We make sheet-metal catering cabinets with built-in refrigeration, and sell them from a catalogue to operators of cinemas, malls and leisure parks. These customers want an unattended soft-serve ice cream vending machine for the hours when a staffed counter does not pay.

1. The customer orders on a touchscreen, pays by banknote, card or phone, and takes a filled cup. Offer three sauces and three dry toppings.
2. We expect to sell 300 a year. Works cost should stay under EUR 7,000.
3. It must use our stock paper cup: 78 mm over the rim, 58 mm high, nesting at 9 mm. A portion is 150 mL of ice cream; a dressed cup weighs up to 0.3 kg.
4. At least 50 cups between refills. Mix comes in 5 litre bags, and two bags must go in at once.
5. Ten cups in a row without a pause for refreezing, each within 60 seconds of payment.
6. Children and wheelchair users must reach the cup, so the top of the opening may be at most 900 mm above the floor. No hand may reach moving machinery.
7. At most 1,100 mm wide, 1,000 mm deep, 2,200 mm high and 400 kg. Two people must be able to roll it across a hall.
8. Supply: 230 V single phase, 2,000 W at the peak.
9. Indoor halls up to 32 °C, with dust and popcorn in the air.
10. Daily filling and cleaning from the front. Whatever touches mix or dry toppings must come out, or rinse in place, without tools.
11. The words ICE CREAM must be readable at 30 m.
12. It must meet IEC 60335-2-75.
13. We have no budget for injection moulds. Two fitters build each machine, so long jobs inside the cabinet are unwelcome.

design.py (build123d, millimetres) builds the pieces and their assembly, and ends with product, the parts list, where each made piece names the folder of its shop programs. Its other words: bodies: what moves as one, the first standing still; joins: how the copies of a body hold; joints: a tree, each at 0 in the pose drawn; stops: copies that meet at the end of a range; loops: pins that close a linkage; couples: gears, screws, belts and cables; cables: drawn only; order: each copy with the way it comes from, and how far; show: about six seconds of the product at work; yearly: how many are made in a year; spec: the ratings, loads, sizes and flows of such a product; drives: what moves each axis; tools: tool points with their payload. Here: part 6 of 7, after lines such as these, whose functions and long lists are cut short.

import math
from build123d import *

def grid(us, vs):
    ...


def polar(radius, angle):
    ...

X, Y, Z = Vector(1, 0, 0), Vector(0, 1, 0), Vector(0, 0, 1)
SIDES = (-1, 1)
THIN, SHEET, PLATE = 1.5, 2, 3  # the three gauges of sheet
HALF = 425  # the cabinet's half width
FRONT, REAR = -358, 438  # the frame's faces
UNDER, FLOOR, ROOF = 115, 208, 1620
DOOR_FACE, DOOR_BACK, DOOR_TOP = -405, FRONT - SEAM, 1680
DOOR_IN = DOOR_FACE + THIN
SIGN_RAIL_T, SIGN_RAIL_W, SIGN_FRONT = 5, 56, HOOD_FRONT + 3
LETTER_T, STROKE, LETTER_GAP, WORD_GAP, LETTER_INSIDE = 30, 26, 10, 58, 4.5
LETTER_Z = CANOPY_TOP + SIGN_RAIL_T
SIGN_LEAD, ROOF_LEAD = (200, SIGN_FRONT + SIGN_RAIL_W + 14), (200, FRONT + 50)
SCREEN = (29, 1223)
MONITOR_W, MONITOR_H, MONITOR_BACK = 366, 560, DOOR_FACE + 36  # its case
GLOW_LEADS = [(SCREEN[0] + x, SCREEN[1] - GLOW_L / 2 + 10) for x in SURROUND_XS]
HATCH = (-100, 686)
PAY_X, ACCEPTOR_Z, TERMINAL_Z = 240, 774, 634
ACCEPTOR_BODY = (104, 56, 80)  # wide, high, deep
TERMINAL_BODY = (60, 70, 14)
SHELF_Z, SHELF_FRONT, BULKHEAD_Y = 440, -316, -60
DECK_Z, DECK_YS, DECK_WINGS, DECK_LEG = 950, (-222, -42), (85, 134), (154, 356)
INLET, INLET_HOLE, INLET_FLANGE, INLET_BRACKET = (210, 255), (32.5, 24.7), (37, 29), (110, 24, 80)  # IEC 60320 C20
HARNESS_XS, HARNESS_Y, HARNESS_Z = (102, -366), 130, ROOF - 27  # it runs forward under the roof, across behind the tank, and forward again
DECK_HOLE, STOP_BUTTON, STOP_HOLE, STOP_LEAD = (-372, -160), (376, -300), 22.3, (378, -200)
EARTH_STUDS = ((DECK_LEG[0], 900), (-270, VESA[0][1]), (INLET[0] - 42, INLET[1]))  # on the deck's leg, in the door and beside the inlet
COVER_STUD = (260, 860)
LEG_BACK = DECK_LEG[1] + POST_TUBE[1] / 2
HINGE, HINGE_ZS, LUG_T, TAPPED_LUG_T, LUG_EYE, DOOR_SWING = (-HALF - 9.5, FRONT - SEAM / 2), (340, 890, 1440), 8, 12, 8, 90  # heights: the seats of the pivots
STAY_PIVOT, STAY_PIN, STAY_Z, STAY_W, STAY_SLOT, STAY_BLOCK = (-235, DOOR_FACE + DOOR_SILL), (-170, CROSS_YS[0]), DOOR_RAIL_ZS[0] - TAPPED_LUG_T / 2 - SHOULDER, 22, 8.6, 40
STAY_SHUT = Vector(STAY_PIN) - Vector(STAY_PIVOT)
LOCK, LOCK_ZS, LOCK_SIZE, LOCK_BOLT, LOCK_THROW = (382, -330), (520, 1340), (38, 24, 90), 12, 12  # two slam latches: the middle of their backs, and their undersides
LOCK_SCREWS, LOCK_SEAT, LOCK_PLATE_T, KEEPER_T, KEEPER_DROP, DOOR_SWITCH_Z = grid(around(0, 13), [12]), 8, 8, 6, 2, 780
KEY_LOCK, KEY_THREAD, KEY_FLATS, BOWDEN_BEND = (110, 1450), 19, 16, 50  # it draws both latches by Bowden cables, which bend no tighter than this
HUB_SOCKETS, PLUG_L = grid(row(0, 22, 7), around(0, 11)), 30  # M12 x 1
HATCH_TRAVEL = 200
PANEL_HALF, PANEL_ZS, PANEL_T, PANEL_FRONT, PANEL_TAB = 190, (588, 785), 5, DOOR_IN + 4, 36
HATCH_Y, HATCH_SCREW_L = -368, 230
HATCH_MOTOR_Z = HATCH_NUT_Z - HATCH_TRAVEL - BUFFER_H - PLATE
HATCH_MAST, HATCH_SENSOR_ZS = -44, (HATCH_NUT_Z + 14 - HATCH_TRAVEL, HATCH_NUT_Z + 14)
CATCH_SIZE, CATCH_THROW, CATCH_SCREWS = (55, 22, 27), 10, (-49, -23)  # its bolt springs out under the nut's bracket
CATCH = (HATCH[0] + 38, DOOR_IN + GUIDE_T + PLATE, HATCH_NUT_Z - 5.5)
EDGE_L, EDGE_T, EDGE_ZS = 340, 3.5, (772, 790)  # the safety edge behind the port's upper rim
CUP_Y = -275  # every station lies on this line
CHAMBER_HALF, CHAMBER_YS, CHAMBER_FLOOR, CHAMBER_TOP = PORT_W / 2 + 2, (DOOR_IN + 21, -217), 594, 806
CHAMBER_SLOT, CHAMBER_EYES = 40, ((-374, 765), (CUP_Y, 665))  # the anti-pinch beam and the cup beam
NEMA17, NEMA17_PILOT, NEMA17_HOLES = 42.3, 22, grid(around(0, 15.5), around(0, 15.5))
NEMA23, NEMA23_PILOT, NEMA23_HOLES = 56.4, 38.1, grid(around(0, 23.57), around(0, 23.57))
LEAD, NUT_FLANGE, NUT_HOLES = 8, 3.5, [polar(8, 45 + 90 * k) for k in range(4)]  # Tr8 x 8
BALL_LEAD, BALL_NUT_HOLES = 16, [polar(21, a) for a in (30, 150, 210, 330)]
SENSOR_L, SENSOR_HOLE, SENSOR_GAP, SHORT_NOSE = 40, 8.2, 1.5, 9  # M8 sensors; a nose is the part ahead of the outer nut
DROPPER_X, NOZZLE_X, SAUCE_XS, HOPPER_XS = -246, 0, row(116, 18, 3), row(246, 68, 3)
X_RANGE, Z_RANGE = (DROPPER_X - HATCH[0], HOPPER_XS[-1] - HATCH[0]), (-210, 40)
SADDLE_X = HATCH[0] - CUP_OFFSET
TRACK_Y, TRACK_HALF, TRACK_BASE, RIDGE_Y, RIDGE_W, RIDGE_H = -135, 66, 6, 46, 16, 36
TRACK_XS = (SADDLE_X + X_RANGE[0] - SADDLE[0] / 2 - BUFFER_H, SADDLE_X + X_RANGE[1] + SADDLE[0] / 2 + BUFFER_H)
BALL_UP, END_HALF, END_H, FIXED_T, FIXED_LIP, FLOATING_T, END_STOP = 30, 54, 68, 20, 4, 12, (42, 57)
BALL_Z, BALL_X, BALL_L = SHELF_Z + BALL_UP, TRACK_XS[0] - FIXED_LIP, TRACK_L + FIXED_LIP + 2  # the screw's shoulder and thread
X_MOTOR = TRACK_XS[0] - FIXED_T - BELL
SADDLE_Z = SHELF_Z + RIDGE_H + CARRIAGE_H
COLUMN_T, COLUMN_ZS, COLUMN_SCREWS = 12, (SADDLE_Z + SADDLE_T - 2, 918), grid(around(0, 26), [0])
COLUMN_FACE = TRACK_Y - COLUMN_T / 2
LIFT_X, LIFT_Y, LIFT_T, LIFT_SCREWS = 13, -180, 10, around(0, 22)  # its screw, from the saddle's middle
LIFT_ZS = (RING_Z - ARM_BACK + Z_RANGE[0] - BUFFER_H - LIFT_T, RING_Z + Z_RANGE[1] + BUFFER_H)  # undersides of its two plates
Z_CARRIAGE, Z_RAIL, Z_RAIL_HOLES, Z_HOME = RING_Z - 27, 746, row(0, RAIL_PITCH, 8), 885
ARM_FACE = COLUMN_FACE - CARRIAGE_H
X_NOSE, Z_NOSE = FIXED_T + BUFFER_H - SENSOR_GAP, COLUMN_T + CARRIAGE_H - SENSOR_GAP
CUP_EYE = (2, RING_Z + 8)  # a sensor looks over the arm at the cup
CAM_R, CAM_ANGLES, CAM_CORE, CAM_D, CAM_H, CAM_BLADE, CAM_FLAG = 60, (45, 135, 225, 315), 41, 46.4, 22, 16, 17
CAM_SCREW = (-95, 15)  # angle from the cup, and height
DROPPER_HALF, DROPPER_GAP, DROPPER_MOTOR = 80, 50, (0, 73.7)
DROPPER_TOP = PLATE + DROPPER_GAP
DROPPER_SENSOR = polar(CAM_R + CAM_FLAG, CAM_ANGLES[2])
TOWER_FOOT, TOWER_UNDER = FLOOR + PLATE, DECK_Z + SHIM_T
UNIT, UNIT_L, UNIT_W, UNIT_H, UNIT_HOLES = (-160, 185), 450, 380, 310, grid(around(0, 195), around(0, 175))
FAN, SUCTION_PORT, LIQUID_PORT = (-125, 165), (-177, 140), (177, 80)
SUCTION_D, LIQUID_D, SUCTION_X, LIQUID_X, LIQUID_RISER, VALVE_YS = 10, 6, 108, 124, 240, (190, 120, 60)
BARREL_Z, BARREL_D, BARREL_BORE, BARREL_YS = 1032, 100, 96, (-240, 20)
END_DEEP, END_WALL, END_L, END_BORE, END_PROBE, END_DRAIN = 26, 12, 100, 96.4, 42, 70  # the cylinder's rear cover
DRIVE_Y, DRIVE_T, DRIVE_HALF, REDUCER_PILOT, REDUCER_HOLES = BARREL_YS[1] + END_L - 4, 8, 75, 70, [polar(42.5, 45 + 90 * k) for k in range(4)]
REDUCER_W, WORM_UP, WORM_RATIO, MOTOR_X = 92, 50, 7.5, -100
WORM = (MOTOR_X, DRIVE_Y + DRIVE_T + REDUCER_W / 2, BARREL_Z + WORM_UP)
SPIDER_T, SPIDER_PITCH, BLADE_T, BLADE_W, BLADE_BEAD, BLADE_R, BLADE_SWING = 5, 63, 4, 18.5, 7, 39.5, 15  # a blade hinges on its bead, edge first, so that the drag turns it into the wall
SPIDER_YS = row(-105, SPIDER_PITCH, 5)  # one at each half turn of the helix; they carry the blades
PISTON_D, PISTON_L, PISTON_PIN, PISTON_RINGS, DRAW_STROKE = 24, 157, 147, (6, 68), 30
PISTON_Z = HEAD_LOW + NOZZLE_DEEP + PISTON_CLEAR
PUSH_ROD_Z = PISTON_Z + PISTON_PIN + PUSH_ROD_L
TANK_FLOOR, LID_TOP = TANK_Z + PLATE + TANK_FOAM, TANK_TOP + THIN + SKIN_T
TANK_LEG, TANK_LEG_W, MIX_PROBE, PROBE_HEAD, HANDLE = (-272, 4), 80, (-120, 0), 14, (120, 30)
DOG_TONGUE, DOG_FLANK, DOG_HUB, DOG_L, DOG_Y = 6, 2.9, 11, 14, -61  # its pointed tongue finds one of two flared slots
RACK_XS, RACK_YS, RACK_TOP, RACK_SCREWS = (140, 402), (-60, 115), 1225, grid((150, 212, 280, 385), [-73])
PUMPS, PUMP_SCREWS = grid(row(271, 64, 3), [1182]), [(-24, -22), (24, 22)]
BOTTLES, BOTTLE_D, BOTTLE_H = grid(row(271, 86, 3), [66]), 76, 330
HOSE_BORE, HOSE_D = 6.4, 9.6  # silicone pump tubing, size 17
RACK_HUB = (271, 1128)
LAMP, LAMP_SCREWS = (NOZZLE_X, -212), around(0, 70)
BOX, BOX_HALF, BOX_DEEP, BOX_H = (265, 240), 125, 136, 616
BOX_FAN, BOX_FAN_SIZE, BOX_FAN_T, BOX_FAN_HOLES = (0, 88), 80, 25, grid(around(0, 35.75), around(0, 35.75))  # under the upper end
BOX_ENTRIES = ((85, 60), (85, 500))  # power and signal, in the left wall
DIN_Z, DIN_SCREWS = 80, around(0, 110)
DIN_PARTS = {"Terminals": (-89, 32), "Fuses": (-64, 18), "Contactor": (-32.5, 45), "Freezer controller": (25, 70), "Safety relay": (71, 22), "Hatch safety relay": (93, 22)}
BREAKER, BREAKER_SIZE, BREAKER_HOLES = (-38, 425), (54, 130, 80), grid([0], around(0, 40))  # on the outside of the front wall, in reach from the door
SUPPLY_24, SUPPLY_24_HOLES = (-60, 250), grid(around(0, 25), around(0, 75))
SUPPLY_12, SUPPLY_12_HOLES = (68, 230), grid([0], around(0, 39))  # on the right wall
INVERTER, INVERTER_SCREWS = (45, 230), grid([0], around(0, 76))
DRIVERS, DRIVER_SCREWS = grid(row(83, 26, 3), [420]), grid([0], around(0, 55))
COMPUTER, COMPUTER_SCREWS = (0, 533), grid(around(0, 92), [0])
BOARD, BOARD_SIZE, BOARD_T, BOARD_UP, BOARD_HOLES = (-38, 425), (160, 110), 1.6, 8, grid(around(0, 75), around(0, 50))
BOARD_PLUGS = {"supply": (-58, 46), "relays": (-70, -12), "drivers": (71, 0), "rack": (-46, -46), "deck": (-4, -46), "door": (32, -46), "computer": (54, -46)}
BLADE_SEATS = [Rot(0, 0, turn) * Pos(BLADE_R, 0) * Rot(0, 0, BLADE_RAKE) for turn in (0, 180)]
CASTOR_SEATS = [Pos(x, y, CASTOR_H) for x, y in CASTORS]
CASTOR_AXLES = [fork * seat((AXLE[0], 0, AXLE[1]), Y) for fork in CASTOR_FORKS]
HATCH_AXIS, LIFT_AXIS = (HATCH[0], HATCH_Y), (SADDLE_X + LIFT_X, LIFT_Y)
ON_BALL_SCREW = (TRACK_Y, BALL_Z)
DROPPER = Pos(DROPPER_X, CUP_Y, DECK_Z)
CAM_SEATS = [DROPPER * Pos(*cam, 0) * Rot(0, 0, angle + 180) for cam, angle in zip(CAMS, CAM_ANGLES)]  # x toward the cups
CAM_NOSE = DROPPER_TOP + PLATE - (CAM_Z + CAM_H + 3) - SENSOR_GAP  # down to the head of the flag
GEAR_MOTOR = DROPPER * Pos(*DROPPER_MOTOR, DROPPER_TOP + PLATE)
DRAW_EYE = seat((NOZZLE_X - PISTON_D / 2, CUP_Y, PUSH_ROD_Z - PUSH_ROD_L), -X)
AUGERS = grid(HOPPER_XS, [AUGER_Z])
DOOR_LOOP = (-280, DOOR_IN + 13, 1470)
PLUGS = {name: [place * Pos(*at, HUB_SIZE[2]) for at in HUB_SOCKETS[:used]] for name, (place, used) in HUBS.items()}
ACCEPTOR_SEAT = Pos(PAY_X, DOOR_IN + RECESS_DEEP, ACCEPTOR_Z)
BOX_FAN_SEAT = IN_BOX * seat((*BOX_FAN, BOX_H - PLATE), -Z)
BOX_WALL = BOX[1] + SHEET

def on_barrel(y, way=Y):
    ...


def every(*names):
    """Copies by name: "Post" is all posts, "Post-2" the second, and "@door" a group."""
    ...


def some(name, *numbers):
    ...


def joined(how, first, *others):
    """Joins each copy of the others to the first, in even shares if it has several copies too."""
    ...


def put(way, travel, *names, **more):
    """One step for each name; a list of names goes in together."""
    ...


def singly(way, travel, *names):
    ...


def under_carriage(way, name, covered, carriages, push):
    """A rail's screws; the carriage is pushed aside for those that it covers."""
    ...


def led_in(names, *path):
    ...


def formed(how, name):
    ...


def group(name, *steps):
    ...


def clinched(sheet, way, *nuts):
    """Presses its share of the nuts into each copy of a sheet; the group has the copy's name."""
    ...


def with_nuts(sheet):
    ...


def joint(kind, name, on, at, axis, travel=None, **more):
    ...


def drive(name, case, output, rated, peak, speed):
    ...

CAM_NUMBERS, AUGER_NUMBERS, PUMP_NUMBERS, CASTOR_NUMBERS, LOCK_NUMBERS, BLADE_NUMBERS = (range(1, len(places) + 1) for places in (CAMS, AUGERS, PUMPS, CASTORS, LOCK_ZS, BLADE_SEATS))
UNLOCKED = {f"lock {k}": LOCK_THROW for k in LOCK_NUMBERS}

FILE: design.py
JOINTS = [
    joint("slide", "carrier x", "frame", (SADDLE_X, TRACK_Y, SADDLE_Z), X, X_RANGE),
    joint("hinge", "x screw", "frame", (BALL_X, *ON_BALL_SCREW), X),
    joint("slide", "carrier z", "carrier x", (HATCH[0], ARM_FACE, Z_CARRIAGE), Z, Z_RANGE),
    joint("hinge", "z screw", "carrier x", (*LIFT_AXIS, LIFT_ZS[0]), Z),
    joint("hinge", "dropper", "frame", GEAR_MOTOR.position, Z),
    *[joint("hinge", f"cam {k}", "frame", place.position, Z) for k, place in zip(CAM_NUMBERS, CAM_SEATS)],
    joint("hinge", "beater", "frame", (NOZZLE_X, DRIVE_Y, BARREL_Z), Y),
    *[joint("hinge", f"blade {k}", "beater", (on_barrel(SPIDER_YS[2]) * place).position, Y, (0, BLADE_SWING), holds_by="load") for k, place in zip(BLADE_NUMBERS, BLADE_SEATS)],
    joint("hinge", "beater worm", "frame", WORM, X),
    joint("slide", "draw", "frame", (NOZZLE_X, CUP_Y, PISTON_Z), Z, (0, DRAW_STROKE)),
    joint("hinge", "draw pin", "draw", DRAW_EYE.position, X, holds_by="hand"),
    *[joint("hinge", f"auger {k}", "frame", (x, DOG_Y, z), Y) for k, (x, z) in zip(AUGER_NUMBERS, AUGERS)],
    *[joint("hinge", f"pump {k}", "frame", (x, RACK_YS[0] - 10, z), Y) for k, (x, z) in zip(PUMP_NUMBERS, PUMPS)],
    joint("hinge", "fan", "frame", (UNIT[0] + FAN[0], UNIT[1], TOWER_FOOT + FAN[1]), X),
    joint("hinge", "box fan", "frame", BOX_FAN_SEAT.position, Z),
    *[joint("slide", f"lock {k}", "frame", (LOCK[0], LOCK[1] - LOCK_SIZE[1] / 2, z), Z, (0, LOCK_THROW)) for k, z in zip(LOCK_NUMBERS, LOCK_ZS)],
    joint("hinge", "door", "frame", (*HINGE, HINGE_ZS[1]), -Z, (0, DOOR_SWING), after=UNLOCKED, holds_by=["Stay friction washer-1", "Door stay-1"]),
    joint("hinge", "stay", "door", (*STAY_PIVOT, STAY_Z + 5), Z),
    joint("slide", "cassette", "door", (ACCEPTOR_SEAT * Pos(0, ACCEPTOR_BODY[2] / 2, -ACCEPTOR_BODY[1] / 2)).position, Y, (0, ACCEPTOR_BODY[2]), comes_out=True, after={**UNLOCKED, "door": DOOR_SWING}),
    joint("slide", "catch", "door", (CATCH[0], CATCH[1] + CATCH_SIZE[2] / 2, CATCH[2]), X, (0, CATCH_THROW)),
    joint("slide", "hatch", "door", (HATCH[0], PANEL_FRONT + PANEL_T / 2, HATCH[1]), -Z, (0, HATCH_TRAVEL), after={"catch": CATCH_THROW}),
    joint("hinge", "hatch screw", "door", (*HATCH_AXIS, HATCH_MOTOR_Z), Z),
    *[joint("hinge", f"swivel {k}", "frame", place.position, Z) for k, place in zip(CASTOR_NUMBERS, CASTOR_SEATS)],
    *[joint("hinge", f"wheel {k}", f"swivel {k}", place.position, place.z_axis.direction) for k, place in zip(CASTOR_NUMBERS, CASTOR_AXLES)],
]
STOPS = [{"joint": name, "at": at, "between": list(pair)} for name, at, *pair in (
    ("carrier x", X_RANGE[0], "Saddle-1", "X buffer-1"), ("carrier x", X_RANGE[1], "Saddle-1", "X buffer-2"),
    ("carrier z", Z_RANGE[0], "Cup arm-1", "Z buffer-1"), ("carrier z", Z_RANGE[1], "Cup arm-1", "Z buffer-2"),
    ("hatch", 0, "Hatch panel-1", "Hatch upper buffer-1"), ("hatch", HATCH_TRAVEL, "Hatch nut bracket-1", "Hatch lower buffer-2"),
    ("draw", 0, "Push rod-1", "Push rod case-1"), ("draw", DRAW_STROKE, "Push rod-1", "Push rod case-1"),
    *[(f"lock {k}", at, f"Lock bolt-{k}", f"Lock case-{k}") for k, at in grid(LOCK_NUMBERS, (0, LOCK_THROW))],
    ("catch", 0, "Catch bolt-1", "Catch case-1"), ("catch", CATCH_THROW, "Catch bolt-1", "Catch case-1"), ("cassette", 0, "Cash cassette-1", "Note acceptor-1"),
    ("door", 0, "Door skin-1", "Door buffer-1"), ("door", DOOR_SWING, "Door stay-1", "Stay screw, thread lock-2"))]
LOOPS = [{"between": ["stay", "frame"], "type": "slot", "at": [*STAY_PIN, STAY_Z + 5], "axis": list(Z), "along": list(STAY_SHUT.normalized())}]
COUPLES = [
    {"follows": "x screw", "drive": "carrier x", "ratio": -360 / BALL_LEAD, "between": ["Ball screw-1", "Ball nut-1"], "unit": True},
    {"follows": "z screw", "drive": "carrier z", "ratio": -360 / LEAD, "between": ["Z lead screw-1", "Z lead nut-1"], "unit": True},
    {"follows": "hatch screw", "drive": "hatch", "ratio": 360 / LEAD, "between": ["Hatch lead screw-1", "Hatch lead nut-1"], "unit": True},
    {"follows": "beater worm", "drive": "beater", "ratio": WORM_RATIO, "between": ["Reducer worm-1", "Reducer wheel-1"], "unit": True},
    *[{"follows": f"cam {k}", "drive": "dropper", "between": [f"Cam pulley-{k}", "Motor pulley-1"], "belt": "Dropper belt-1"} for k in CAM_NUMBERS],
]
DRIVES = [  # steppers are rated at half their holding torque
    drive("carrier x", "X motor-1", "X motor shaft-1", 210, 420, 250),
    drive("carrier z", "Z motor-1", "Z lead screw-1", 60, 120, 80),
    drive("hatch", "Hatch motor-1", "Hatch lead screw-1", 24, 48, 80),  # the lift's motor at 0.6 of its 1.5 A, against pinching
    drive("dropper", "Dropper motor-1", "Dropper motor shaft-1", 0.7, 2, 210),
    drive("beater", "Beater motor-1", "Beater motor shaft-1", 33, 50, 1120),
    drive("draw", "Push rod case-1", "Push rod-1", 400, 400, 15),
    *[drive(f"auger {k}", f"Auger motor-{k}", f"Auger motor shaft-{k}", 1, 2, 360) for k in AUGER_NUMBERS],
    *[drive(f"pump {k}", f"Pump-{k}", f"Pump rotor-{k}", 0.3, 0.6, 1200) for k in PUMP_NUMBERS],
    drive("fan", "Condensing unit-1", "Condenser fan-1", 0.07, 0.1, 7800),
    drive("box fan", "Box fan frame-1", "Box fan rotor-1", 0.003, 0.005, 18000),
    *[drive(f"lock {k}", f"Lock case-{k}", f"Lock bolt-{k}", 3, 6, 100) for k in LOCK_NUMBERS],
    drive("catch", "Catch case-1", "Catch bolt-1", 3, 6, 100),
]

# ======================================================================== What holds

JOINS = [
    *joined("weld", "Side rail", "Castor pad"), *joined("weld", "Side rail-1", "Cross rail"), *joined("weld", "Side rail-2", "Cross rail"),
    *joined("weld", "Floor", "Side rail", "Cross rail", "Post", "Rear post", "Deck leg", "Bulkhead"),
    *joined("weld", "Top rail", "Post", "Rear post"), *joined("weld", "Top rail-1", "Top cross rail"), *joined("weld", "Top rail-2", "Top cross rail"), *joined("weld", "Roof", "Top rail", "Top cross rail"),
    *[[f"Post-{post}", f"Front ledger-{k}", "weld"] for posts, ledgers in (((1, 2), (1, 2, 3)), ((3, 4), (4, 5, 6))) for post in posts for k in ledgers],
    *joined("weld", "Rear post", "Rear ledger"), *joined("weld", "Post-2", *some("Rear ledger", 1, 2)), *joined("weld", "Post-4", *some("Rear ledger", 3, 4)),
    *joined("weld", "Shelf", "Bulkhead", *some("Front ledger", 1, 4)), *joined("weld", "Deck leg", "Earth stud-1"), *joined("weld", "Deck", "Bulkhead", "Deck leg", "Rear ledger-3", *some("Front ledger", 2, 5)),
    *joined("weld", "Front side skin", "Post", "Front ledger", "Top rail"),
    *[join for sheet, nut in (("Floor", "Floor nut"), ("Floor", "Plinth nut"), ("Shelf", "Shelf nut"), ("Deck", "Deck nut"), ("Rear post", "Cover nut"), ("Baffle arm", "Baffle nut"), ("Canopy bearer", "Canopy nut"),
                              ("Door skin", "Sill nut"), ("Box shell", "Box nut"), ("Box end", "Lid nut"), ("Rear cover", "Cover stud"), ("Left rear skin", "Grille nut")) for join in joined("press", sheet, nut)],
    *joined("weld", "Left rear skin", "Post-2", "Rear post-1", "Top rail-1", "Duct half"), *joined("weld", "Right rear skin", "Post-4", "Rear post-2", "Top rail-2"),
    *joined("weld", "Post-3", "Lock plate"), *joined("glue", "Grille", "Filter mat"),
    *joined("weld", "Front side skin-1", "Frame lug"), *joined("weld", "Floor", "Stay block"), *joined("glue", "Post-1", *some("Door buffer", 1, 2)), *joined("glue", "Post-3", *some("Door buffer", 3, 4)),
    *joined("weld", "Baffle rim", "Baffle upper face", "Baffle waist"), *joined("weld", "Baffle lower rim", "Baffle lower face", "Baffle waist"),
    *joined("weld", "Baffle lower face", "Baffle arm-1"), *joined("weld", "Baffle upper face", *some("Baffle arm", 2, 3)), *joined("weld", "Baffle waist", "Baffle arm-2"),
    *joined("weld", "Front hood", "Rear hood", "Notch slope", "Canopy bearer-1"), *joined("weld", "Rear hood", "Canopy end", "Notch wall", "Canopy bearer-2"), *joined("glue", "Sign rail", "Sign light"),
    *joined("weld", "Door skin", "Door stile", "Door rail", "Hatch header", "Hinge doubler", "Weld boss", "Hatch motor bracket"), *joined("weld", "Hinge doubler", "Door lug"), *joined("weld", "Screen strap-1", "Earth stud-2"),
    *joined("weld", "Door stile-1", "Door rail", "Screen strap", "Dog hook"), *joined("weld", "Door stile-2", "Door rail", "Screen strap", "Lock keeper"), *joined("press", "Door lug", "Hinge bush"),
    *joined("weld", "Door rail-1", "Stay lug"), *joined("press", "Door stay", "Stay bush"),
    *joined("glue", "Canopy cap", "Cap block"), *joined("glue", "Door skin", "Payment recess", "Screen light", "Safety edge"),
    *joined("glue", "Hatch header", "Hatch upper buffer"), *joined("glue", "Hatch motor bracket", "Hatch lower buffer"),
    *joined("weld", "Chamber shell", "Chamber floor", "Chamber roof"), *joined("weld", "Chamber roof", "Drain pipe", "Tray pin"),
    *joined("rests", "Drip tray", "Chamber roof"), *joined("rests", "Waste bin", "Shelf"), *joined("rests", "Waste tank", "Floor"), *joined("rests", "Rear drip pan", "Tower top"),
    *joined("press", "Ball screw", "Floating bearing inner ring"), *joined("snap", "Bearing circlip", "Ball screw"),
    *joined("glue", "Fixed plate", "X buffer-1"), *joined("glue", "Floating plate", "X buffer-2"), *joined("glue", "Lift plate", "Z buffer"),
    *joined("glue", "Lift plate-2", "Steady bearing outer ring"), *joined("glue", "Z lead screw", "Steady bearing inner ring"), *joined("rests", "Cup", "Cup arm"),
    *joined("press", "Dropper base", *some("Cam bush", 1, 2, 3, 4)), *joined("press", "Dropper top", *some("Cam bush", 5, 6, 7, 8)), *joined("rests", "Magazine", "Magazine socket"),
    *joined("press", "Scroll cam", "Cam insert"), *joined("press", "Scroll cam-3", "Flag insert"),  # the inserts are melted in
    *joined("weld", "Tower base", "Tower leg"), *joined("weld", "Tower beam-1", "Tower tie", *some("Tower leg", 1, 3)), *joined("weld", "Tower beam-2", "Tower tie", *some("Tower leg", 2, 4)),
    *joined("weld", "Tower top", "Tower beam", "Tower tie", "Drive plate", "Tank leg", "Valve bracket"), *joined("press", "Tower base", "Unit stud"), *joined("glue", "Condensing unit", "Duct seal"),
    *joined("weld", "Barrel", "Barrel flange", "Barrel strip", "Barrel end"), *joined("weld", "Jacket", "Barrel flange", "Barrel end", "Union"), *joined("weld", "Barrel flange", "Mast cheek"),
    *joined("glue", "Jacket", "Barrel insulation"), *joined("press", "Barrel end", "Beater bush"), *joined("press", "Beater shaft", "Beater seal"), *joined("weld", "Feed pipe", "Barrel end", "Tank bottom"),
    *[[f"{piece}-1", f"{name} lagging-1", "glue"] for piece, name in (("Barrel flange", "Flange"), ("Barrel end", "End"), ("Suction line", "Suction"), ("Injection line", "Injection"))],
    *joined("solder", "Condensing unit", "Suction line", "Liquid line"), *joined("solder", "Solenoid valve", "Liquid line", "Expansion valve"),
    *joined("solder", "Injection line", "Expansion valve", "Union-1"), *joined("solder", "Suction line", "Union-2", "Pressure regulator"),
    *joined("solder", "Capillary", "Solenoid valve"), *joined("solder", "Tank coil", "Capillary", "Pressure regulator"),
    *joined("weld", "Spider", "Beater shaft", "Beater helix"), *joined("snap", "Draw clip", "Draw pin"), *joined("snap", "Auger clip", "Auger"),
    *joined("weld", "Tank case", "Tank base", "Tank collar"), *joined("weld", "Tank liner", "Tank bottom", "Tank collar"), *joined("weld", "Tank case-1", "Tank case-2"), *joined("weld", "Tank liner-1", "Tank liner-2"),
    *joined("solder", "Tank liner", "Tank coil"), *joined("weld", "Tank bottom", "Mix probe"), *joined("rests", "Feed tube", "Feed pipe"), *joined("rests", "Tank lid", "Tank collar"), *joined("weld", "Tank lid", "Lid handle"),
    *joined("weld", "Hopper trough", "Hopper end"), *[[f"{name}-{k}", f"Hopper end-{2 * k - 1}", "weld"] for name, k in grid(("Spout", "Hopper boss"), AUGER_NUMBERS)],
    *joined("rests", "Hopper lid", "Hopper end"), *joined("rests", "Sauce bottle", "Deck"),
    *joined("weld", "Box shell", "Box end"), *joined("press", "Box shell", "Board standoff"), *joined("clamp", "DIN rail", *DIN_PARTS), *joined("snap", "Mains inlet", "Inlet bracket"), *joined("press", "Mains inlet", "Inlet boot"), *joined("weld", "Inlet bracket", "Rear plinth", "Earth stud-3"),
    *joined("glue", "Roof", *some("Harness ring", 1, 2, 3, 4)), ["Post-1", "Harness ring-5", "glue"], ["Bulkhead-1", "Loop ring-1", "glue"], ["Column-1", "Loop ring-2", "glue"], ["Door skin-1", "Loop ring-3", "glue"], ["Floor-1", "Loop ring-4", "glue"],
]

# ======================================================================== Order of assembly

CABINET = [
    *clinched("Floor", -Z, "Floor nut", "Plinth nut"), *clinched("Shelf", -Z, "Shelf nut"), *clinched("Deck", -Z, "Deck nut"), *clinched("Rear post", -Y, "Cover nut"), *clinched("Baffle arm", X, "Baffle nut"), *clinched("Left rear skin", X, "Grille nut"),
    *put(Z, 100, "Side rail-1", "Cross rail", "Side rail-2"), *put(-Z, 50, "Castor pad"), *put(Z, 100, *with_nuts("Floor"), "Post", *with_nuts("Rear post"), "Deck leg", "Bulkhead", "Stay block"),
    *put(-X, 60, "Front ledger-1"), *put(X, 60, "Front ledger-4"), *put(Z, 1200, *with_nuts("Shelf")), *put(-X, 60, ["Front ledger-2", "Rear ledger-1"]), *put(X, 60, ["Front ledger-5", "Rear ledger-3"]),
    *put(Z, 700, *with_nuts("Deck")), *put(Y, 20, "Earth stud-1"), *put(-X, 60, ["Front ledger-3", "Rear ledger-2"]), *put(X, 60, ["Front ledger-6", "Rear ledger-4"]),
    *put(Z, 60, "Top rail", "Top cross rail", "Roof"), *put(-X, 60, "Front side skin-1", *with_nuts("Left rear skin"), "Frame lug"), *put(X, 60, "Front side skin-2", "Right rear skin"), *put(X, 100, "Duct half-1", "Duct half-2"), *put(-Y, 60, "Lock plate"),
    *put(-Z, 160, *[[f"Castor {part}-{k}" for part in ("plate", "fork", "wheel")] for k in CASTOR_NUMBERS]), *singly(-Z, 12, "Castor bolt, thread lock"),
    *put(-X, 60, "Side plinth-1"), *put(X, 60, "Side plinth-2"),
    *[step for side, first in zip(SIDES, (1, 5)) for numbers, out in (([first], -Y * 300), (range(first + 1, first + 4), Y * 600)) for step in led_in(some("Side plinth screw", *numbers), Z * 20, X * -60 * side, out)],
    *put(Z, 20, "Lock grommet", "Roof grommet", "Deck grommet", "Deck distribution box", "Deck box screw", "Deck plug"), *put(-Y, 20, "Door buffer"),
    *group("grille", put(X, 20, "Grille", "Filter mat")), *put(-X, 60, "@grille", "Grille screw", "Key lock"), *put(X, 60, "Key lock nut"),
    *led_in(some("Harness ring", 1, 2, 3, 4), -Z * 60, -Y * 650), *put(-Y, 100, "Harness ring-5"), *put(-Y, 340, "Loop ring-1"),
    *group("side panel", put(-X, 50, "Baffle rim"), put(X, 50, "Baffle upper face", "Baffle waist"), put(-X, 50, "Baffle lower rim"), put(X, 50, "Baffle lower face"), put(-X, 50, *with_nuts("Baffle arm"))),
    *put(X, 100, "@side panel"), *led_in(["Baffle screw"], -X * 60, Y * 500),
]
CANOPY = [
    *group("sign", put(Z, 50, "Sign rail", *[f"Letter {c}" for c in "ICERAM"], "Sign light"), put(-Z, 20, "Letter screw")),
    *clinched("Canopy bearer", Z, "Canopy nut"),
    *group("canopy", put(-Z, 300, "Front hood", "Rear hood", "Canopy end", "Notch wall", "Notch slope", *with_nuts("Canopy bearer")), put(Z, 50, "@sign", "Sign grommet"), put(-Z, 20, "Sign screw")),
    *put(Z, 150, "@canopy"), *led_in(["Canopy screw"], -Z * 75, -Y * 750),
    *group("rear cover", put(Y, 20, "Rear cover", "Cover stud"), put(-Y, 20, "Earth tag-4", "Earth nut-4")), *put(Y, 80, "@rear cover", "Cover screw"),
]
FREEZER = [
    *group("cylinder", put(-Y, 300, "Barrel end", "Barrel", "Barrel strip", "Jacket", "Barrel flange"), put(X, 40, "Union"), put(-Y, 60, "Mast cheek"),
           put(Y, 30, "Beater bush", "Barrel thermistor"), put(-Y, 90, "Head stud, thread lock"), put(Z, 30, "Feed pipe")),
    *group("beater drive", put(X, 60, ["Reducer case", "Reducer wheel", "Reducer worm"]), put(-X, 60, ["Beater motor", "Beater motor shaft"]), singly(X, 21, "Beater motor bolt, thread lock")),
    *group("valves", put(Y, 20, "Solenoid valve", "Liquid line"), put(-Y, 20, "Expansion valve", "Injection line"), put(-X, 20, "Capillary")),
    *group("suction", put(-Y, 20, "Suction line", "Pressure regulator")),
    *group("tank liner", put(Z, 60, "Tank bottom", "Tank liner-1", "Tank liner-2", "Tank collar"), put(-Z, 120, "Mix probe", "Tank coil")),
    *group("tank", put(Z, 60, "@tank liner"), put(X, 220, "Tank case-1"), put(-X, 220, "Tank case-2"), put(-Z, 120, "Tank base")),
    *group("freezer", put(Z, 100, "Tower base"), put(-Z, 30, "Unit stud"), put(Z, 100, "Tower leg", "Tower beam", "Tower tie", "Tower top", "Drive plate", "Tank leg", "Valve bracket"),
           led_in(["Condensing unit", "Condenser fan"], Z * 20, X * 500), put(Z, 20, "Unit nut"), put(-X, 40, "Duct seal"), put(Y, 400, "@beater drive"), put(-Y, 30, "Reducer screw, thread lock"),
           put(-Y, 400, "@cylinder"), put(-Y, 30, some("Thermal break", 1, 2)), put(-Z, 30, "Flange screw, thread lock"), put(X, 80, "@suction", "@valves"), put(-Z, 20, "Valve screw, thread lock"),
           put(Z, 120, "Barrel insulation-1", turn={"at": [NOZZLE_X, 0, BARREL_Z], "axis": list(Y), "angle": 180}), put(Z, 120, "Barrel insulation-2"),
           put(Z, 20, some("Thermal break", 3, 4)), put(Z, 330, "@tank"), put(Z, 30, "Tank screw", "Tank front screw, thread lock"), formed("poured", "Tank foam"),
           *[formed("wound", f"{name} lagging") for name in ("End", "Flange", "Suction", "Injection")], put(-X, 400, "Rear drip pan")),
    *put(Y, 800, "@freezer"), *led_in(["Tower screw, thread lock"], Z * 400, Y * 600),
    *put(-X, 40, "Tongue shim-1"), *put(X, 40, "Tongue shim-2"), *put(-Z, 20, "Tongue bolt, thread lock"),
]
CARRIER = [
    *group("ball screw", put(X, 50, ["Ball screw", "Ball nut"]), put(X, 500, "Nut block"), put(-X, 30, "Ball nut screw, thread lock"), put(-X, 80, "Fixed plate", *[[f"Fixed bearing {r} ring-{k}" for r in ("inner", "outer")] for k in (1, 2)]),
           put(-X, 80, "Bearing spacer", "Lock nut, thread lock", "Motor bell"), put(X, 30, "Bell screw", ["Floating bearing inner ring", "Floating bearing outer ring"], "Bearing circlip"),
           put(-X, 60, "Coupling", ["X motor", "X motor shaft"], "X motor screw, thread lock", "X home sensor"), put(Z, 25, "Coupling screw, thread lock")),
    *group("column", put(Z, 30, "Saddle", "Column"), put(-Z, 30, "Column screw, thread lock"), put(-Y, 30, ["Z rail", "Z carriage"]), under_carriage(-Y, "Z rail screw", [7], "Z carriage", Z * -60), put(Y, 40, "Z home sensor", "Cup sensor", "Loop ring-2")),
    *group("lift drive", put(Z, 30, ["Z motor", "Z lead screw", "Z lead nut"]), put(Z, 360, "Lift plate-1"), put(Z, 20, "Z motor screw, thread lock", "Z buffer-1"), put(Z, 130, "Cup arm"), singly(-Z, 20, "Z nut screw, thread lock")),
    *group("steady", put(Z, 30, "Lift plate-2", ["Steady bearing inner ring", "Steady bearing outer ring"]), put(-Z, 20, "Z buffer-2")),
    *group("carrier", put(Z, 30, "Track", ["X rail-1", "X carriage-1"], ["X rail-2", "X carriage-2"]), under_carriage(Z, "X rail screw", (9, 10), "X carriage", X * 60), put(Z, 80, "@ball screw"), put(-X, 40, "Fixed plate screw"),
           put(X, 40, "Floating plate", "Floating plate screw", "X buffer-1"), put(-X, 20, "X buffer-2"), put(Z, 40, "@column", "Saddle screw, thread lock", "Block screw, thread lock"),
           put(-Y, 100, "@lift drive"), put(-Y, 20, "Arm screw, thread lock"), put(Z, 30, "@steady"), put(Y, 30, "Lift plate screw")),
    *put(-Y, 400, "@carrier"), *led_in(["Track screw"], Z * 100, -Y * 400),
    *group("chamber", put(Z, 30, "Chamber shell"), put(-Y, 200, "Chamber floor"), put(Z, 30, "Chamber roof", "Tray pin"), put(-Z, 30, "Drain pipe"), put(-X, 30, some("Light barrier", 1, 2)), put(X, 30, some("Light barrier", 3, 4)),
           put(X, 20, some("Light barrier nut", 1, 2)), put(-X, 20, some("Light barrier nut", 3, 4))),
    *put(-Y, 300, "@chamber"), *put(Z, 15, "Chamber screw"), *put(-Z, 20, "UV lamp", "Lamp screw"),
    *put(-Y, 60, *[[f"Lock case-{k}", f"Lock bolt-{k}"] for k in LOCK_NUMBERS], "Door safety switch", "Lock screw, thread lock"),
]
DISPENSERS = [
    *group("beater", put(Y, 400, "Beater helix"), put(Z, 70, some("Spider", 1, 3, 5)), put(-Z, 70, some("Spider", 2, 4)), put(Y, 450, "Beater shaft", "Scraper blade", "Beater seal")),
    *group("piston", put(Z, 30, "Piston"), put(-Z, 80, "Piston O-ring-2", "Piston O-ring-1")),
    *group("head", put(Y, 20, "Head", "Head O-ring"), put(-Z, 20, "Nozzle"), put(Z, 140, "@piston")),
    *put(-Y, 500, "@beater", "@head"), *put(-Y, 30, "Star knob"), *put(-Y, 200, ["Push rod case", "Push rod"]), *put(-X, 40, "Push rod bolt", "Draw pin"), *put(X, 15, "Push rod nut"), *put(-Y, 30, "Draw clip"),
    *[step for k in CAM_NUMBERS for step in group(f"cam {k}", put(Z, 60, f"Cam spindle-{k}", f"Scroll cam-{k}", f"Cam pulley-{k}"),
                                                  put(Vector(*polar(1, CAM_ANGLES[k - 1] + 180 + CAM_SCREW[0])), 20, f"Cam insert-{k}", f"Cam set screw, thread lock-{k}"), put(Vector(*polar(1, CAM_ANGLES[k - 1])), 10, f"Pulley set screw, thread lock-{k}"))],
    *group("dropper top", put(Z, 40, "Dropper top", "Magazine socket", ["Dropper motor", "Dropper motor shaft"], "Dropper sensor"),
           put(-Z, 30, some("Cam bush", 5, 6, 7, 8), "Dropper sensor nut", "Socket screw", "Dropper motor screw, thread lock", "Motor pulley"), put(Y, 10, "Motor pulley set screw, thread lock")),
    *group("dropper", put(Z, 60, "Dropper base", some("Cam bush", 1, 2, 3, 4), *[f"@cam {k}" for k in CAM_NUMBERS], "Flag insert", "Cam flag, thread lock", "Dropper post"), put(-Z, 12, some("Dropper post screw, thread lock", 1, 2, 3, 4)),
           put(Z, 60, "@dropper top", some("Dropper post screw, thread lock", 5, 6, 7, 8)), formed("wound", "Dropper belt"),  # the belt is endless, and lies round the cams before the top goes on
           put(Z, 700, "Magazine", "Cup stack")),
    *led_in(["@dropper"], Z * 5, -Y * 300), *led_in(some("Dropper screw", 1, 2), Z * 130, -Y * 300), *singly(Z, 20, *some("Dropper screw", 3, 4), "Sauce nozzle"), *put(-Z, 12, "Sauce nozzle nut"),
    *group("rack", put(Z, 30, "Rack"), put(Y, 30, *[[f"Auger motor-{k}", f"Auger motor shaft-{k}"] for k in AUGER_NUMBERS], "Rack distribution box", "Rack box screw", "Rack plug"), put(-Y, 30, "Auger motor screw, thread lock", "Auger dog"), put(Z, 15, "Dog set screw, thread lock"),
           put(-Y, 70, *[[f"Pump-{k}", f"Pump rotor-{k}"] for k in PUMP_NUMBERS], "Pump screw")),
    *led_in(["@rack"], Z * 30, -Y * 500), *put(Z, 15, "Rack screw"), *led_in(some("Sauce bottle", 1, 2), Z * 280, -Y * 550), *led_in(["Sauce bottle-3"], Z * 280, -Y * 200, -X * 45, -Y * 350),
    *put(Z, 60, "Stop button"), *put(-Z, 50, "Stop button nut"),
    *[step for k in AUGER_NUMBERS for step in group(f"hopper {k}", put(Z, 12, f"Hopper end-{2 * k - 1}", f"Hopper boss-{k}"), put(-Y, 30, f"Spout-{k}"),
                                                    put(Y, 230, f"Hopper trough-{k}", f"Hopper end-{2 * k}", f"Auger-{k}"), put(-X, 30, f"Auger clip-{k}"), put(Z, 20, f"Hopper lid-{k}"))],
    *put(-Y, 320, *[f"@hopper {k}" for k in AUGER_NUMBERS]), *led_in(["Thumb screw"], -Z * 45, -Y * 300),
    *led_in(["Drip tray"], Z * 12, -Y * 200), *put(-Y, 350, "Waste bin", "Waste tank"), *led_in(["Cup"], Z * 50, -Y * 200),
    *led_in(["Feed tube"], Z * 215, -Y * 500), *group("lid", put(Z, 30, "Tank lid", "Lid handle")), *led_in(["@lid"], Z * 30, X * 70, -Y * 600),
]
ELECTRICS = [
    *group("switchgear", put(X, 250, "DIN rail", *DIN_PARTS)),
    *clinched("Box end", -Y, "Lid nut"),
    *group("electrical box", put(Y, 30, "Box shell"), put(-Y, 20, "Box nut", "Board standoff"), put(-Z, 30, "@box end-1"), put(Z, 30, "@box end-2"), put(-X, 20, "Box grommet"),
           led_in(["Box fan frame", "Box fan rotor"], -Z * 30, Y * 120), led_in(["Box fan screw"], -Z * 35, Y * 120),
           put(-Y, 30, "Breaker"), put(Y, 150, "Breaker screw", "@switchgear", "DIN rail screw", "Motion supply", "Computer supply", "Inverter", "Stepper driver", "Hatch driver", "Computer", "Panel mount screw", "Motion board", "Board screw"),
           put(-Y, 15, "Motion supply screw"), put(X, 15, "Computer supply screw")),
    *put(Y, 70, "Earth tag-1", "Earth nut-1"), *put(Y, 150, "Loop ring-4"), *put(Y, 320, "@electrical box"), *led_in(["Box screw"], Z * 35, Y * 200),
    *group("rear plinth", put(Z, 30, "Rear plinth", "Inlet bracket"), put(-Y, 30, "Earth stud-3", "Earth tag-3", "Earth nut-3"), put(Y, 40, "Mains inlet"), put(-Y, 40, "Inlet boot")), *put(Y, 100, "Box lid", "Lid screw", "@rear plinth"), *put(Z, 15, "Rear plinth screw"),
]
DOOR = [
    *group("cap", put(Y, 60, "Canopy cap", "Cap block")),
    *group("hatch panel", put(Y, 30, "Hatch panel", "Hatch nut bracket"), put(-Y, 20, "Panel screw"), put(Y, 15, "Panel nut"), put(-X, 30, "Hatch guide-1"), put(X, 30, "Hatch guide-2")),
    *group("door", put(Y, 80, "Door skin"), put(Z, 10, "Sill nut"), put(Y, 80, "Door stile", "Door rail", "Stay lug", "Hatch header", "Screen strap", "Lock keeper", "Dog hook", "Hatch motor bracket", "Weld boss", "Earth stud-2", "Payment recess", "Safety edge", "Earth tag-2", "Earth nut-2"),
           put(-X, 30, "Hinge doubler", "Door lug"), put(-Z, 20, "Hinge bush", "Door plinth", "Door plinth screw, thread lock", "Hatch upper buffer"), put(Z, 12, "Hatch lower buffer"),
           put(-Y, 120, "Screen light", "Screen surround", ["Touch monitor", "Monitor display"], "Hatch bezel", ["Note acceptor", "Note lip"], ["Card terminal", "Terminal keypad"], "@cap"),
           put(Y, 30, "Surround screw", "Monitor screw, thread lock", "Bezel screw", "Acceptor screw", "Terminal screw", "Cap screw", "Door distribution box", "Door box screw", "Door plug", "Loop ring-3"),
           put(-X, 30, "Hatch end sensor", "Hatch safety switch"), put(X, 8, "Hatch sensor nut"), put(Y, 130, "Cash cassette", "@hatch panel", "Guide screw"), led_in(["Hatch motor", "Hatch lead screw"], -Z * 25, Y * 80), put(Z, 25, "Hatch lead nut"),
           singly(Z, 12, "Hatch motor screw, thread lock"), led_in(["Hatch nut screw, thread lock"], Z * 30, Y * 80),
           put(Y, 80, "Catch plate", "Catch plate screw", ["Catch case", "Catch bolt"], "Catch screw, thread lock")),
    *group("stay", put(-Z, 15, "Door stay", "Stay bush")), *put(-Y, 450, "@stay"), *[step for name in ("Stay friction washer", "Stay disc spring", "Stay screw, thread lock-2") for step in led_in([name], Z * 40, -Y * 100)],
    *put(-Y, 200, "@door", turn={"at": [*HINGE, 0], "axis": list(-Z), "angle": DOOR_SWING}, aside={bolt: [0, 0, LOCK_THROW] for bolt in every("Lock bolt")}), *put(Z, 30, "Hinge screw, thread lock"), *put(-Z, 130, "Stay screw, thread lock-1"),
]

# ======================================================================== Cables and hoses


def cable(d, finish, *runs, bend=None):
    """A run is a body and the corners of the way on it, which are bent to 3.3 diameters, or to the radius bend. Between two runs the cable hangs in a loop."""
    through = []
    for body, *corners in runs:
        points = [Vector(corner) for corner in corners]
        ways = [(b - a).normalized() for a, b in zip(points, points[1:])]
        marks = [(points[0], ways[0])]
        for point, before, after in zip(points[1:], ways, ways[1:]):
            reach = (bend or 3.3 * d) * math.tan(math.radians(before.get_angle(after)) / 2)
            marks += [(point - before * reach, before), (point + after * reach, after)]
        through += [[body, list(point), list(way)] for point, way in [*marks, (points[-1], ways[-1])]]
    return {"d": d, "finish": finish, "through": through}


def fixed(d, finish, *corners, bend=None):
    return cable(d, finish, ("frame", *corners), bend=bend)


def on_door(d, finish, *corners):
    return cable(d, finish, ("door", *corners))


POWER, SIGNAL, EARTH, HOSE = "black rubber", "grey plastic", "#9acd32 plastic", "#f4f1e6 plastic"
WIRING, BOX_LEFT, SLOT_X = BOX[1] + 96, BOX[0] - BOX_HALF, 112  # the plane in which wires cross the box, its left wall, and the slot beside the deck


def terminal(name, side, shift=0):
    """On a DIN module: side is 1 for its upper row of terminals and -1 for the lower."""
    return (BOX[0] + DIN_PARTS[name][0] + shift, BOX_WALL + 50, DECK_Z + DIN_Z + 31 * side)


def socket(name):
    return (BOX[0] + BOARD[0] + BOARD_PLUGS[name][0], BOX[1] + BOARD_UP + BOARD_T, DECK_Z + BOARD[1] - BOARD_PLUGS[name][1])


def front_of(unit, high, x, z):
    return (BOX[0] + unit[0] + x, BOX_WALL + high, DECK_Z + unit[1] + z)


def out(point, y=WIRING):
    return [point, (point[0], y, point[2])]


def jumper(d, start, end, *via, finish=SIGNAL):
    return fixed(d, finish, *out(start), *[(x, WIRING, z) for x, z in via], *out(end)[::-1])


def leaving(entry, start, y, z, x, *via):
    """From a terminal through a grommet of the box, y and z off its middle, and on to x."""
    y, z = BOX[1] + BOX_ENTRIES[entry][0] + y, DECK_Z + BOX_ENTRIES[entry][1] + z
    return [*out(start, max(y, start[1] + 28)), *[(u, WIRING, v) for u, v in via], (BOX_LEFT + 10, y, z), (x, y, z)]


def overhead(start, entry, lane, *onward, via=()):
    """Out of the upper grommet, in its lane through the rings under the roof, and on."""
    (right, left), high = (x + lane[0] for x in HARNESS_XS), HARNESS_Z + lane[1]
    way = leaving(1, start, *entry, right, *via)
    return [*way, (right, way[-1][1], high), (right, HARNESS_Y - lane[0], high), (left, HARNESS_Y - lane[0], high), (left, onward[0][1], high), *onward]


def plug(hub, k, reach):
    """From the back of a plug straight out."""
    return [tuple((PLUGS[hub][k] * Pos(0, 0, PLUG_L + run)).position) for run in (0, reach)]


def to_door(d, finish, start, entry, lane, place, *onward, via=(), layer=0):
    """Over the loop at the hinge, and through the door's ring, place and layer off its middle."""
    (x, y, z), drop = DOOR_LOOP, (HARNESS_XS[1] + lane[0], -322 + lane[1], DOOR_LOOP[2])
    return cable(d, finish, ("frame", *overhead(start, entry, lane, drop, via=via)), ("door", (x + place, y + layer, z - 30), (x + place, y + layer, z + 70), (*onward[0][:2], z + 70), *onward))


def down_deck(x, y, z):
    """Down through the deck's grommet."""
    return [(DECK_HOLE[0] + x, DECK_HOLE[1] + y, level) for level in (DECK_Z + 75, z)]


def under_deck(k, x, y, z):
    return [*plug("deck", k, 25), *down_deck(x, y, z)]


def down_door(k, x, z):
    """From the door's distribution box down beside the hatch."""
    way = plug("door", k, 18)
    return [*way, (x, way[1][1], 1105), (x, HATCH_Y, 1060), (x, HATCH_Y, z)]


def barrier_lead(side, eye, k):
    (y, z), tail, way = eye, HATCH[0] + side * (CHAMBER_HALF + SENSOR_L - SHORT_NOSE), under_deck(4 + k, 4 * k - 6, -11, 860)
    across_front = [(way[-1][0], -336, 574), (tail + 20, -336, 574), (tail + 20, y, z - 40)] if side > 0 else [(tail - 20, -310, z + 20), (tail - 20, y - 0.1, z)]
    return fixed(3, SIGNAL, *way, *across_front, *[(tail + 20, y, z)] * (side > 0), (tail, y, z))


def from_rack(k, x, y, z):
    way = plug("rack", k, 17)
    return fixed(4, POWER, *way, (x, way[1][1], z), (x, y, z))


def to_lock(k, x, y):
    """Down to the top of a latch; the lower one is reached through the deck."""
    top, middle = LOCK_ZS[k] + LOCK_SIZE[2], LOCK[1] - LOCK_SIZE[1] / 2
    return [*[(STOP_LEAD[0] + x, STOP_LEAD[1] + y, z) for z in (DECK_Z + 35, top + 70)] * (k == 0), (LOCK[0] + 4 * x, middle, top + 60), (LOCK[0] + 4 * x, middle, top)]


def barb(pump, side, z=None):
    return (PUMPS[pump][0] + 12 * side, RACK_YS[0] - 12, z or PUMPS[pump][1] + 33)


DRIVER_PLUGS = [[front_of(driver, 76, 0, z) for z in (-38, 0, 38)] for driver in DRIVERS]  # supply, step and direction, motor
BREAKER_LEADS = [(BOX[0] + BREAKER[0] + x, BOX[1] - BREAKER_SIZE[2] / 2, DECK_Z + BREAKER[1] - BREAKER_SIZE[1] / 2) for x in (-12, 12)]
PAST_INVERTER = ((262, 1092), (262, 1280))
INVERTER_FOOT = DECK_Z + INVERTER[1] - 70

# Supply rails
# 230 V, 2000 W at the peak: 16 A inlet, main switch and 16 A breaker with 30 mA leakage trip, terminals, then
#   in 3 x 1.5 mm2, 8 across: the contactor (compressor and condenser fan, 3.4 A) and the inverter (6.5 A in, 3.2 A a phase to the beater motor)
#   through 4 A fuses, in 3 x 0.75 mm2, 6 across: the freezer controller (solenoid valve, contactor coil) and both power supplies
#   earth: from the inlet to its bracket's stud and the earth terminal, from there to the frame's stud, the rear cover and the door's stud
# The freezer controller starts the beater and reads its current by RS-485, and chills the barrel only while the beater turns; it stops at the current of firm ice cream, and holds by the
#   barrel's thermistor between sales. Its second RS-485 port tells the computer of soft product, a low tank, and mix that has been over 5 C: each of them stops the sale
# 24 V 8.8 A from the motion supply: box fan 0.1 A, motion board 4 A at most, three stepper drivers (X 2.8 A, Z 1.5 A, hatch 0.6 A)
#   door safety switch and stop button are wired straight to the safety relay: it cuts the hatch driver and the inverter's torque, and feeds the hatch safety relay
#   the hatch safety switch is wired straight to that relay: it cuts the X and Z drivers and the board's motor rail. No drive has a brake or an encoder
#   board, rack plug: three augers 0.8 A and three pumps 0.5 A on the motor rail, one or two at a time; two latches 0.35 A, which the key also draws
#   board, deck plug: push rod 1.2 A on the H-bridge, dropper 0.4 A and UV lamp on the motor rail; inputs from X and Z home, dropper, cup sensor and both light barriers
#   board, door plug: catch 0.35 A; inputs from both ends of the hatch and its safety edge, which like the upper beam reverses it; 24 V for the payment units
#   the safety edge ends in 8.2 k and is read by an analogue input: 3.2 V at rest, 4.2 V pressed, 0 V with a broken lead
#   board, relay plug: the motor rail out and back, and the state of the safety relay
# 12 V 8.5 A from the computer supply: computer 1.7 A, monitor 2.5 A, LED strips 0.7 A; RS-232 to the board, MDB to the payment units
CABLES = [
    # mains and the freezer
    fixed(8, POWER, (INLET[0], REAR - 27, INLET[1]), (INLET[0], 384, INLET[1]), (INLET[0], 358, FLOOR + 13), (INLET[0], 300, FLOOR + 13), (SLOT_X, 300, FLOOR + 13), (SLOT_X, 300, 1150), (SLOT_X, 200, 1230), (*BREAKER_LEADS[0][:2], 1250), BREAKER_LEADS[0]),
    fixed(8, POWER, *leaving(0, terminal("Terminals", -1, 8), 4, -10, SLOT_X - 10), (SLOT_X - 10, 329, 1100), (SLOT_X + 8, 200, 1150), (*BREAKER_LEADS[1][:2], 1180), BREAKER_LEADS[1]),
    fixed(8, POWER, *leaving(0, terminal("Contactor", -1), 12, -2, SLOT_X - 10), (SLOT_X - 10, 320, 375), (SLOT_X - 10, UNIT[1], 375), (UNIT[0] + 148, UNIT[1], 375)),
    fixed(8, POWER, (BOX[0] + INVERTER[0], 330, INVERTER_FOOT), (BOX[0] + INVERTER[0], 330, 1020), (-200, 330, 1020), (-200, 345, WORM[2]), (-200, WORM[1] + 124, WORM[2])),
    fixed(6, POWER, *leaving(0, terminal("Freezer controller", -1, -20), -3, 4, LIQUID_X - 10), (LIQUID_X - 10, 270, 1110), (LIQUID_X, VALVE_YS[0] - 21, 1110), (LIQUID_X, VALVE_YS[0] - 21, BARREL_Z + 48)),
    fixed(3, SIGNAL, *leaving(0, terminal("Freezer controller", -1), -4, -3, 81), (81, 92, BARREL_Z), (NOZZLE_X + END_PROBE, 92, BARREL_Z), (NOZZLE_X + END_PROBE, BARREL_YS[1] + END_DEEP + END_WALL + PROBE_HEAD, BARREL_Z)),
    fixed(4, SIGNAL, *leaving(0, terminal("Freezer controller", -1, 20), -4, -9, 90), (MIX_PROBE[0], 316, 975), (*MIX_PROBE, 975), (*MIX_PROBE, TANK_FLOOR + THIN - 40)),
    fixed(3, EARTH, *leaving(0, terminal("Terminals", -1, -6), 3, -2, 128), (128, LEG_BACK + 2, 960), (128, LEG_BACK + 2, EARTH_STUDS[0][1]), (EARTH_STUDS[0][0] - 5, LEG_BACK + 2, EARTH_STUDS[0][1])),
    fixed(3, EARTH, (INLET[0] - 6, REAR - 27, INLET[1]), (INLET[0] - 6, REAR - 62, INLET[1]), (INLET[0] - 26, REAR - 62, INLET[1]), (INLET[0] - 26, REAR - THIN - 2, INLET[1]), (EARTH_STUDS[2][0] + 5, REAR - THIN - 2, INLET[1])),

    fixed(3, EARTH, (EARTH_STUDS[0][0] + 5, LEG_BACK + 2, EARTH_STUDS[0][1]), (190, LEG_BACK + 2, EARTH_STUDS[0][1]), (190, 410, 680), (COVER_STUD[0], 410, 680),
          (COVER_STUD[0], REAR - 2, 800), (COVER_STUD[0], REAR - 2, COVER_STUD[1] - 5)),  # long enough to stand the cover aside
    # inside the box: 230 V
    jumper(8, terminal("Terminals", 1, -8), terminal("Contactor", 1), finish=POWER),
    jumper(8, terminal("Terminals", 1, 2), terminal("Fuses", -1), finish=POWER),
    fixed(8, POWER, *out(terminal("Terminals", 1, 11), 348), (BOX[0] + INVERTER[0] + 25, 348, 1070), (BOX[0] + INVERTER[0] + 25, 348, INVERTER_FOOT)),
    jumper(6, terminal("Fuses", 1), terminal("Freezer controller", 1, -20), finish=POWER),
    jumper(6, terminal("Fuses", 1, -6), front_of(SUPPLY_24, 30, -40, -95), finish=POWER),
    fixed(6, POWER, *out(terminal("Fuses", 1, 6), 326), (373, 326, 1075), (373, 326, DECK_Z + SUPPLY_12[1] - 64.5)),
    jumper(6, terminal("Freezer controller", 1), terminal("Contactor", 1, 12), finish=POWER),
    # inside the box: 24 V, the safety circuit and signals
    fixed(4, POWER, *out(front_of(SUPPLY_24, 30, 30, 95), 300), (BOX[0] - 55, 300, DECK_Z + BOX_H - 16), (BOX[0] - BOX_FAN_SIZE / 2, 300, DECK_Z + BOX_H - 16)),
    jumper(5, front_of(SUPPLY_24, 30, 10, -95), terminal("Safety relay", 1, -6), (262, 1085)),
    jumper(5, front_of(SUPPLY_24, 30, -10, -95), socket("supply")),
    jumper(4, terminal("Safety relay", -1, -5), terminal("Hatch safety relay", -1, 5)),
    jumper(4, terminal("Safety relay", 1), DRIVER_PLUGS[2][0], *PAST_INVERTER),
    fixed(4, SIGNAL, *out(terminal("Safety relay", 1, 6), 308), (BOX[0] + INVERTER[0] + 5, 308, 1080), (BOX[0] + INVERTER[0] + 5, 308, INVERTER_FOOT)),
    *[jumper(4, terminal("Hatch safety relay", 1, shift), end, *PAST_INVERTER) for shift, end in ((-7, DRIVER_PLUGS[0][0]), (-2, DRIVER_PLUGS[1][0]), (3, socket("relays")))],
    fixed(4, SIGNAL, *out(terminal("Freezer controller", 1, 14), 308), (BOX[0] + INVERTER[0] - 28, 308, 1080), (BOX[0] + INVERTER[0] - 28, 308, INVERTER_FOOT)),
    jumper(4, terminal("Freezer controller", 1, 26), front_of(COMPUTER, 45, 0, 0), *PAST_INVERTER),
    *[jumper(3, socket("drivers"), pulses) for supply, pulses, motor in DRIVER_PLUGS],
    fixed(4, SIGNAL, (373, WIRING, DECK_Z + SUPPLY_12[1] + 64.5), (373, WIRING, 1440), *out(front_of(COMPUTER, 45, 70, 0))[::-1]),
    jumper(4, front_of(COMPUTER, 45, 30, 0), socket("computer")),
    # door safety switch, stop button, latches, and the key's Bowden cables
    fixed(4, SIGNAL, (LOCK[0], -345, DOOR_SWITCH_Z), (LOCK[0], -345, 755), (STOP_BUTTON[0] + 5, STOP_BUTTON[1], 755), (STOP_BUTTON[0] + 5, STOP_BUTTON[1], DECK_Z - 47)),
    fixed(4, SIGNAL, *leaving(0, terminal("Safety relay", -1, 5), -10, 3, 100, (BOX_LEFT + 45, 1000)), (100, 200, 975), (141, 150, 960), (141, -15, 960), (412, -15, 960), (412, -160, 975), *[(STOP_LEAD[0], STOP_LEAD[1] + 2.6, z) for z in (975, 875)],
          (STOP_BUTTON[0] - 5, STOP_BUTTON[1], 875), (STOP_BUTTON[0] - 5, STOP_BUTTON[1], DECK_Z - 47)),
    *[fixed(4, POWER, *plug("rack", 7 + k, 22), (412, 12, 1130), turn, *to_lock(k, 2.3, -1.5)) for k, turn in enumerate(((412, -190, 1000), (392, -200, 1300)))],
    *[fixed(4, POWER, (-HALF + 50, KEY_LOCK[0], KEY_LOCK[1] + z), (-320, KEY_LOCK[0], KEY_LOCK[1] + z), (-320, 150, 1555 + z), (399, 150, 1555 + z), *way, *to_lock(k, -2.3, -1.5), bend=BOWDEN_BEND)
      for k, (z, way) in enumerate(((-3, [(399, -200, 1552), (399, -200, 1020)]), (3, [(399, -290, 1558)])))],
    # harnesses
    *[to_door(d, SIGNAL, start, entry, lane, place, *plug("door", k, 28 + 10 * (k > 1))[::-1], via=via) for k, (d, start, entry, lane, place, via) in enumerate((
        (8, front_of(COMPUTER, 45, -40, 0), (6, 9), (-12, -10), 2, ()), (6, socket("door"), (12, 0), (-24, -10), -12, ()),
        (5, DRIVER_PLUGS[2][2], (3, 0), (-24, 8), 9, ()), (4, terminal("Hatch safety relay", 1, 8), (-3, 13), (-12, 8), -6, PAST_INVERTER)))],
    to_door(6, POWER, front_of(COMPUTER, 45, -76, 0), (-14, 3), (-18, -1), -7, (-200, DOOR_IN + 5.5, 1490), (-200, -387, 1280), (SCREEN[0] - MONITOR_W / 2, -387, 1280), layer=-7.5),
    to_door(3, EARTH, terminal("Terminals", 1, -3), (-3, -13), (0, 8), 14, (EARTH_STUDS[1][0], MONITOR_BACK + 5, 1400), (EARTH_STUDS[1][0], MONITOR_BACK + 5, EARTH_STUDS[1][1] + 5), via=[(172, 1400)]),
    fixed(8, SIGNAL, *overhead(socket("deck"), (5, -10), (0, -10), *plug("deck", 1, 300)[::-1])),
    fixed(8, SIGNAL, *leaving(1, socket("rack"), -9, -4, 104), (104, 160, 1400), (134, 120, 1300), (134, 120, RACK_HUB[1] + 11), (134, 20, RACK_HUB[1] + 11), *plug("rack", 0, 27)[::-1]),
    fixed(4, POWER, *leaving(1, front_of(COMPUTER, 45, -60, 20), -9, 7, 124), (124, 316, 1600), (124, -200, 1600), (*ROOF_LEAD, 1600), (*ROOF_LEAD, 1680), (*SIGN_LEAD, 1740), (*SIGN_LEAD, LETTER_Z + 18),
          (SIGN_LEAD[0], SIGN_FRONT + LETTER_T + 6, LETTER_Z + 18), (SIGN_LEAD[0], SIGN_FRONT + LETTER_T + 6, LETTER_Z + 2)),
    fixed(5, POWER, *overhead(DRIVER_PLUGS[0][2], (-1, -5), (12, -10), *down_deck(-9, 4, 560)), (X_MOTOR - 35, TRACK_Y, 530), (X_MOTOR - 35, TRACK_Y, BALL_Z + NEMA23 / 2)),
    cable(5, POWER, ("frame", *overhead(DRIVER_PLUGS[1][2], (-1, 5), (12, 8), *down_deck(3, 10, 925)), (-330, -74, 925), (55, -74, 925), (55, -74, 830)),
          ("carrier x", (SADDLE_X, -114, 795), (SADDLE_X, -114, 845), (SADDLE_X - 50, -114, 845), (SADDLE_X - 50, -114, 560), (SADDLE_X - 50, LIFT_Y, 560), (LIFT_AXIS[0] - NEMA17 / 2, LIFT_Y, 560))),
    # on the door
    on_door(5, SIGNAL, *down_door(4, -305, 1030), (-205, -375, 1000), (-205, -375, 915), (135, -375, 915), (135, -355, ACCEPTOR_Z), (PAY_X - ACCEPTOR_BODY[0] / 2, -355, ACCEPTOR_Z)),
    on_door(6, SIGNAL, *plug("door", 5, 22), (-297, -294, 1240), (-297, -387, 1240), (SCREEN[0] - MONITOR_W / 2, -387, 1240)),
    on_door(4, SIGNAL, (PAY_X - ACCEPTOR_BODY[0] / 2, -335, 760), (140, -335, 760), (140, -345, TERMINAL_Z), (140, -397, TERMINAL_Z), (PAY_X - TERMINAL_BODY[0] / 2, -397, TERMINAL_Z)),
    *[on_door(4, POWER, *plug("door", 6 + k, 18), (-312, -298, 1110), (-312, -360, 1075 + 5 * k), (x, -360, 1075 + 5 * k), (x, -360, z), (x, DOOR_FACE, z)) for k, (x, z) in enumerate(GLOW_LEADS)],
    on_door(3, SIGNAL, *down_door(8, -322, 825), (-322, -386, EDGE_ZS[1] - 2), (-264, -386, EDGE_ZS[1] - 2), (-264, DOOR_IN + EDGE_T, EDGE_ZS[1] - 2)),
    on_door(4, POWER, *down_door(9, -349, 300), (-200, HATCH_Y, 275), (CATCH[0] + 80, HATCH_Y, 275), (CATCH[0] + 80, HATCH_Y, CATCH[2]), (CATCH[0] + CATCH_SIZE[0], HATCH_Y, CATCH[2])),
    *[on_door(3, SIGNAL, *down_door(k, x, z), (HATCH[0] + HATCH_MAST + SHORT_NOSE - SENSOR_L, HATCH_Y, z)) for k, x, z in zip((10, 11), (-337, -332), HATCH_SENSOR_ZS)],
    on_door(5, POWER, *down_door(12, -343, HATCH_MOTOR_Z - 30), (HATCH[0] - NEMA17 / 2, HATCH_Y, HATCH_MOTOR_Z - 30)),
    # from the deck's distribution box
    fixed(3, SIGNAL, *under_deck(0, -6, 10, 590), (-325, TRACK_Y + END_STOP[0], 560), (-325, TRACK_Y + END_STOP[0], SHELF_Z + END_STOP[1]), (TRACK_XS[0] - FIXED_T + X_NOSE - SENSOR_L, TRACK_Y + END_STOP[0], SHELF_Z + END_STOP[1])),
    *[cable(3, SIGNAL, ("frame", *under_deck(k, 9, y, high), (-324, -79, high), (ring_x, -79, high), (ring_x, -79, 830)),
            ("carrier x", (x + 4, -112, 795), (x + 4, -112, 830), (x, -98, 848), (x, -98, z), (x, COLUMN_FACE + COLUMN_T + SENSOR_L - Z_NOSE, z)))
      for k, y, high, ring_x, x, z in ((2, 3, 932, 62, LIFT_AXIS[0], Z_HOME), (3, -2, 928, 67, SADDLE_X + CUP_EYE[0], CUP_EYE[1]))],
    *[barrier_lead(side, eye, k) for k, (side, eye) in enumerate(grid(SIDES, CHAMBER_EYES))],
    fixed(4, POWER, *plug("deck", 8, 88), (DROPPER_X, CUP_Y + DROPPER_MOTOR[1] + 7, 1088), (DROPPER_X, CUP_Y + DROPPER_MOTOR[1] + 7, GEAR_MOTOR.position.Z + 57.3)),
    fixed(3, SIGNAL, *plug("deck", 9, 55), (-312, -170, 1055), *[(DROPPER * Pos(*DROPPER_SENSOR, z)).position for z in (105, DROPPER_TOP + PLATE + SENSOR_L - CAM_NOSE)]),
    fixed(4, POWER, *plug("deck", 10, 50), (-110, -120, 1050), (-110, -253, 1050), (-110, -253, 1135), (NOZZLE_X + 32, -253, 1135), (NOZZLE_X + 32, CUP_Y + 9, PUSH_ROD_Z - 105)),
    fixed(4, POWER, *plug("deck", 11, 25), (-100, -80, 1025), (-100, -160, 965), (-100, -236, 965), (-100, -236, 935), (LAMP[0] - 63, LAMP[1] - 4, 935)),
    # from the rack's distribution box
    *[from_rack(2 + 2 * k, x, RACK_YS[0] + 52, z) for k, (x, z) in enumerate(PUMPS)],
    *[from_rack(1 + 2 * k, x, RACK_YS[0] + PLATE + 32.25, z + 75) for k, (x, z) in enumerate(AUGERS)],
    *[fixed(HOSE_D, HOSE, (*bottle, DECK_Z + 5), (*bottle, 1320), barb(k, 1, 1320), barb(k, 1)) for k, bottle in enumerate(BOTTLES)],
    *[fixed(HOSE_D, HOSE, barb(k, -1), barb(k, -1, 1260), (x + 40, CUP_Y + 20, 1220), (x, CUP_Y, 1170), (x, CUP_Y, DECK_Z + 16)) for k, x in enumerate(SAUCE_XS)],
]
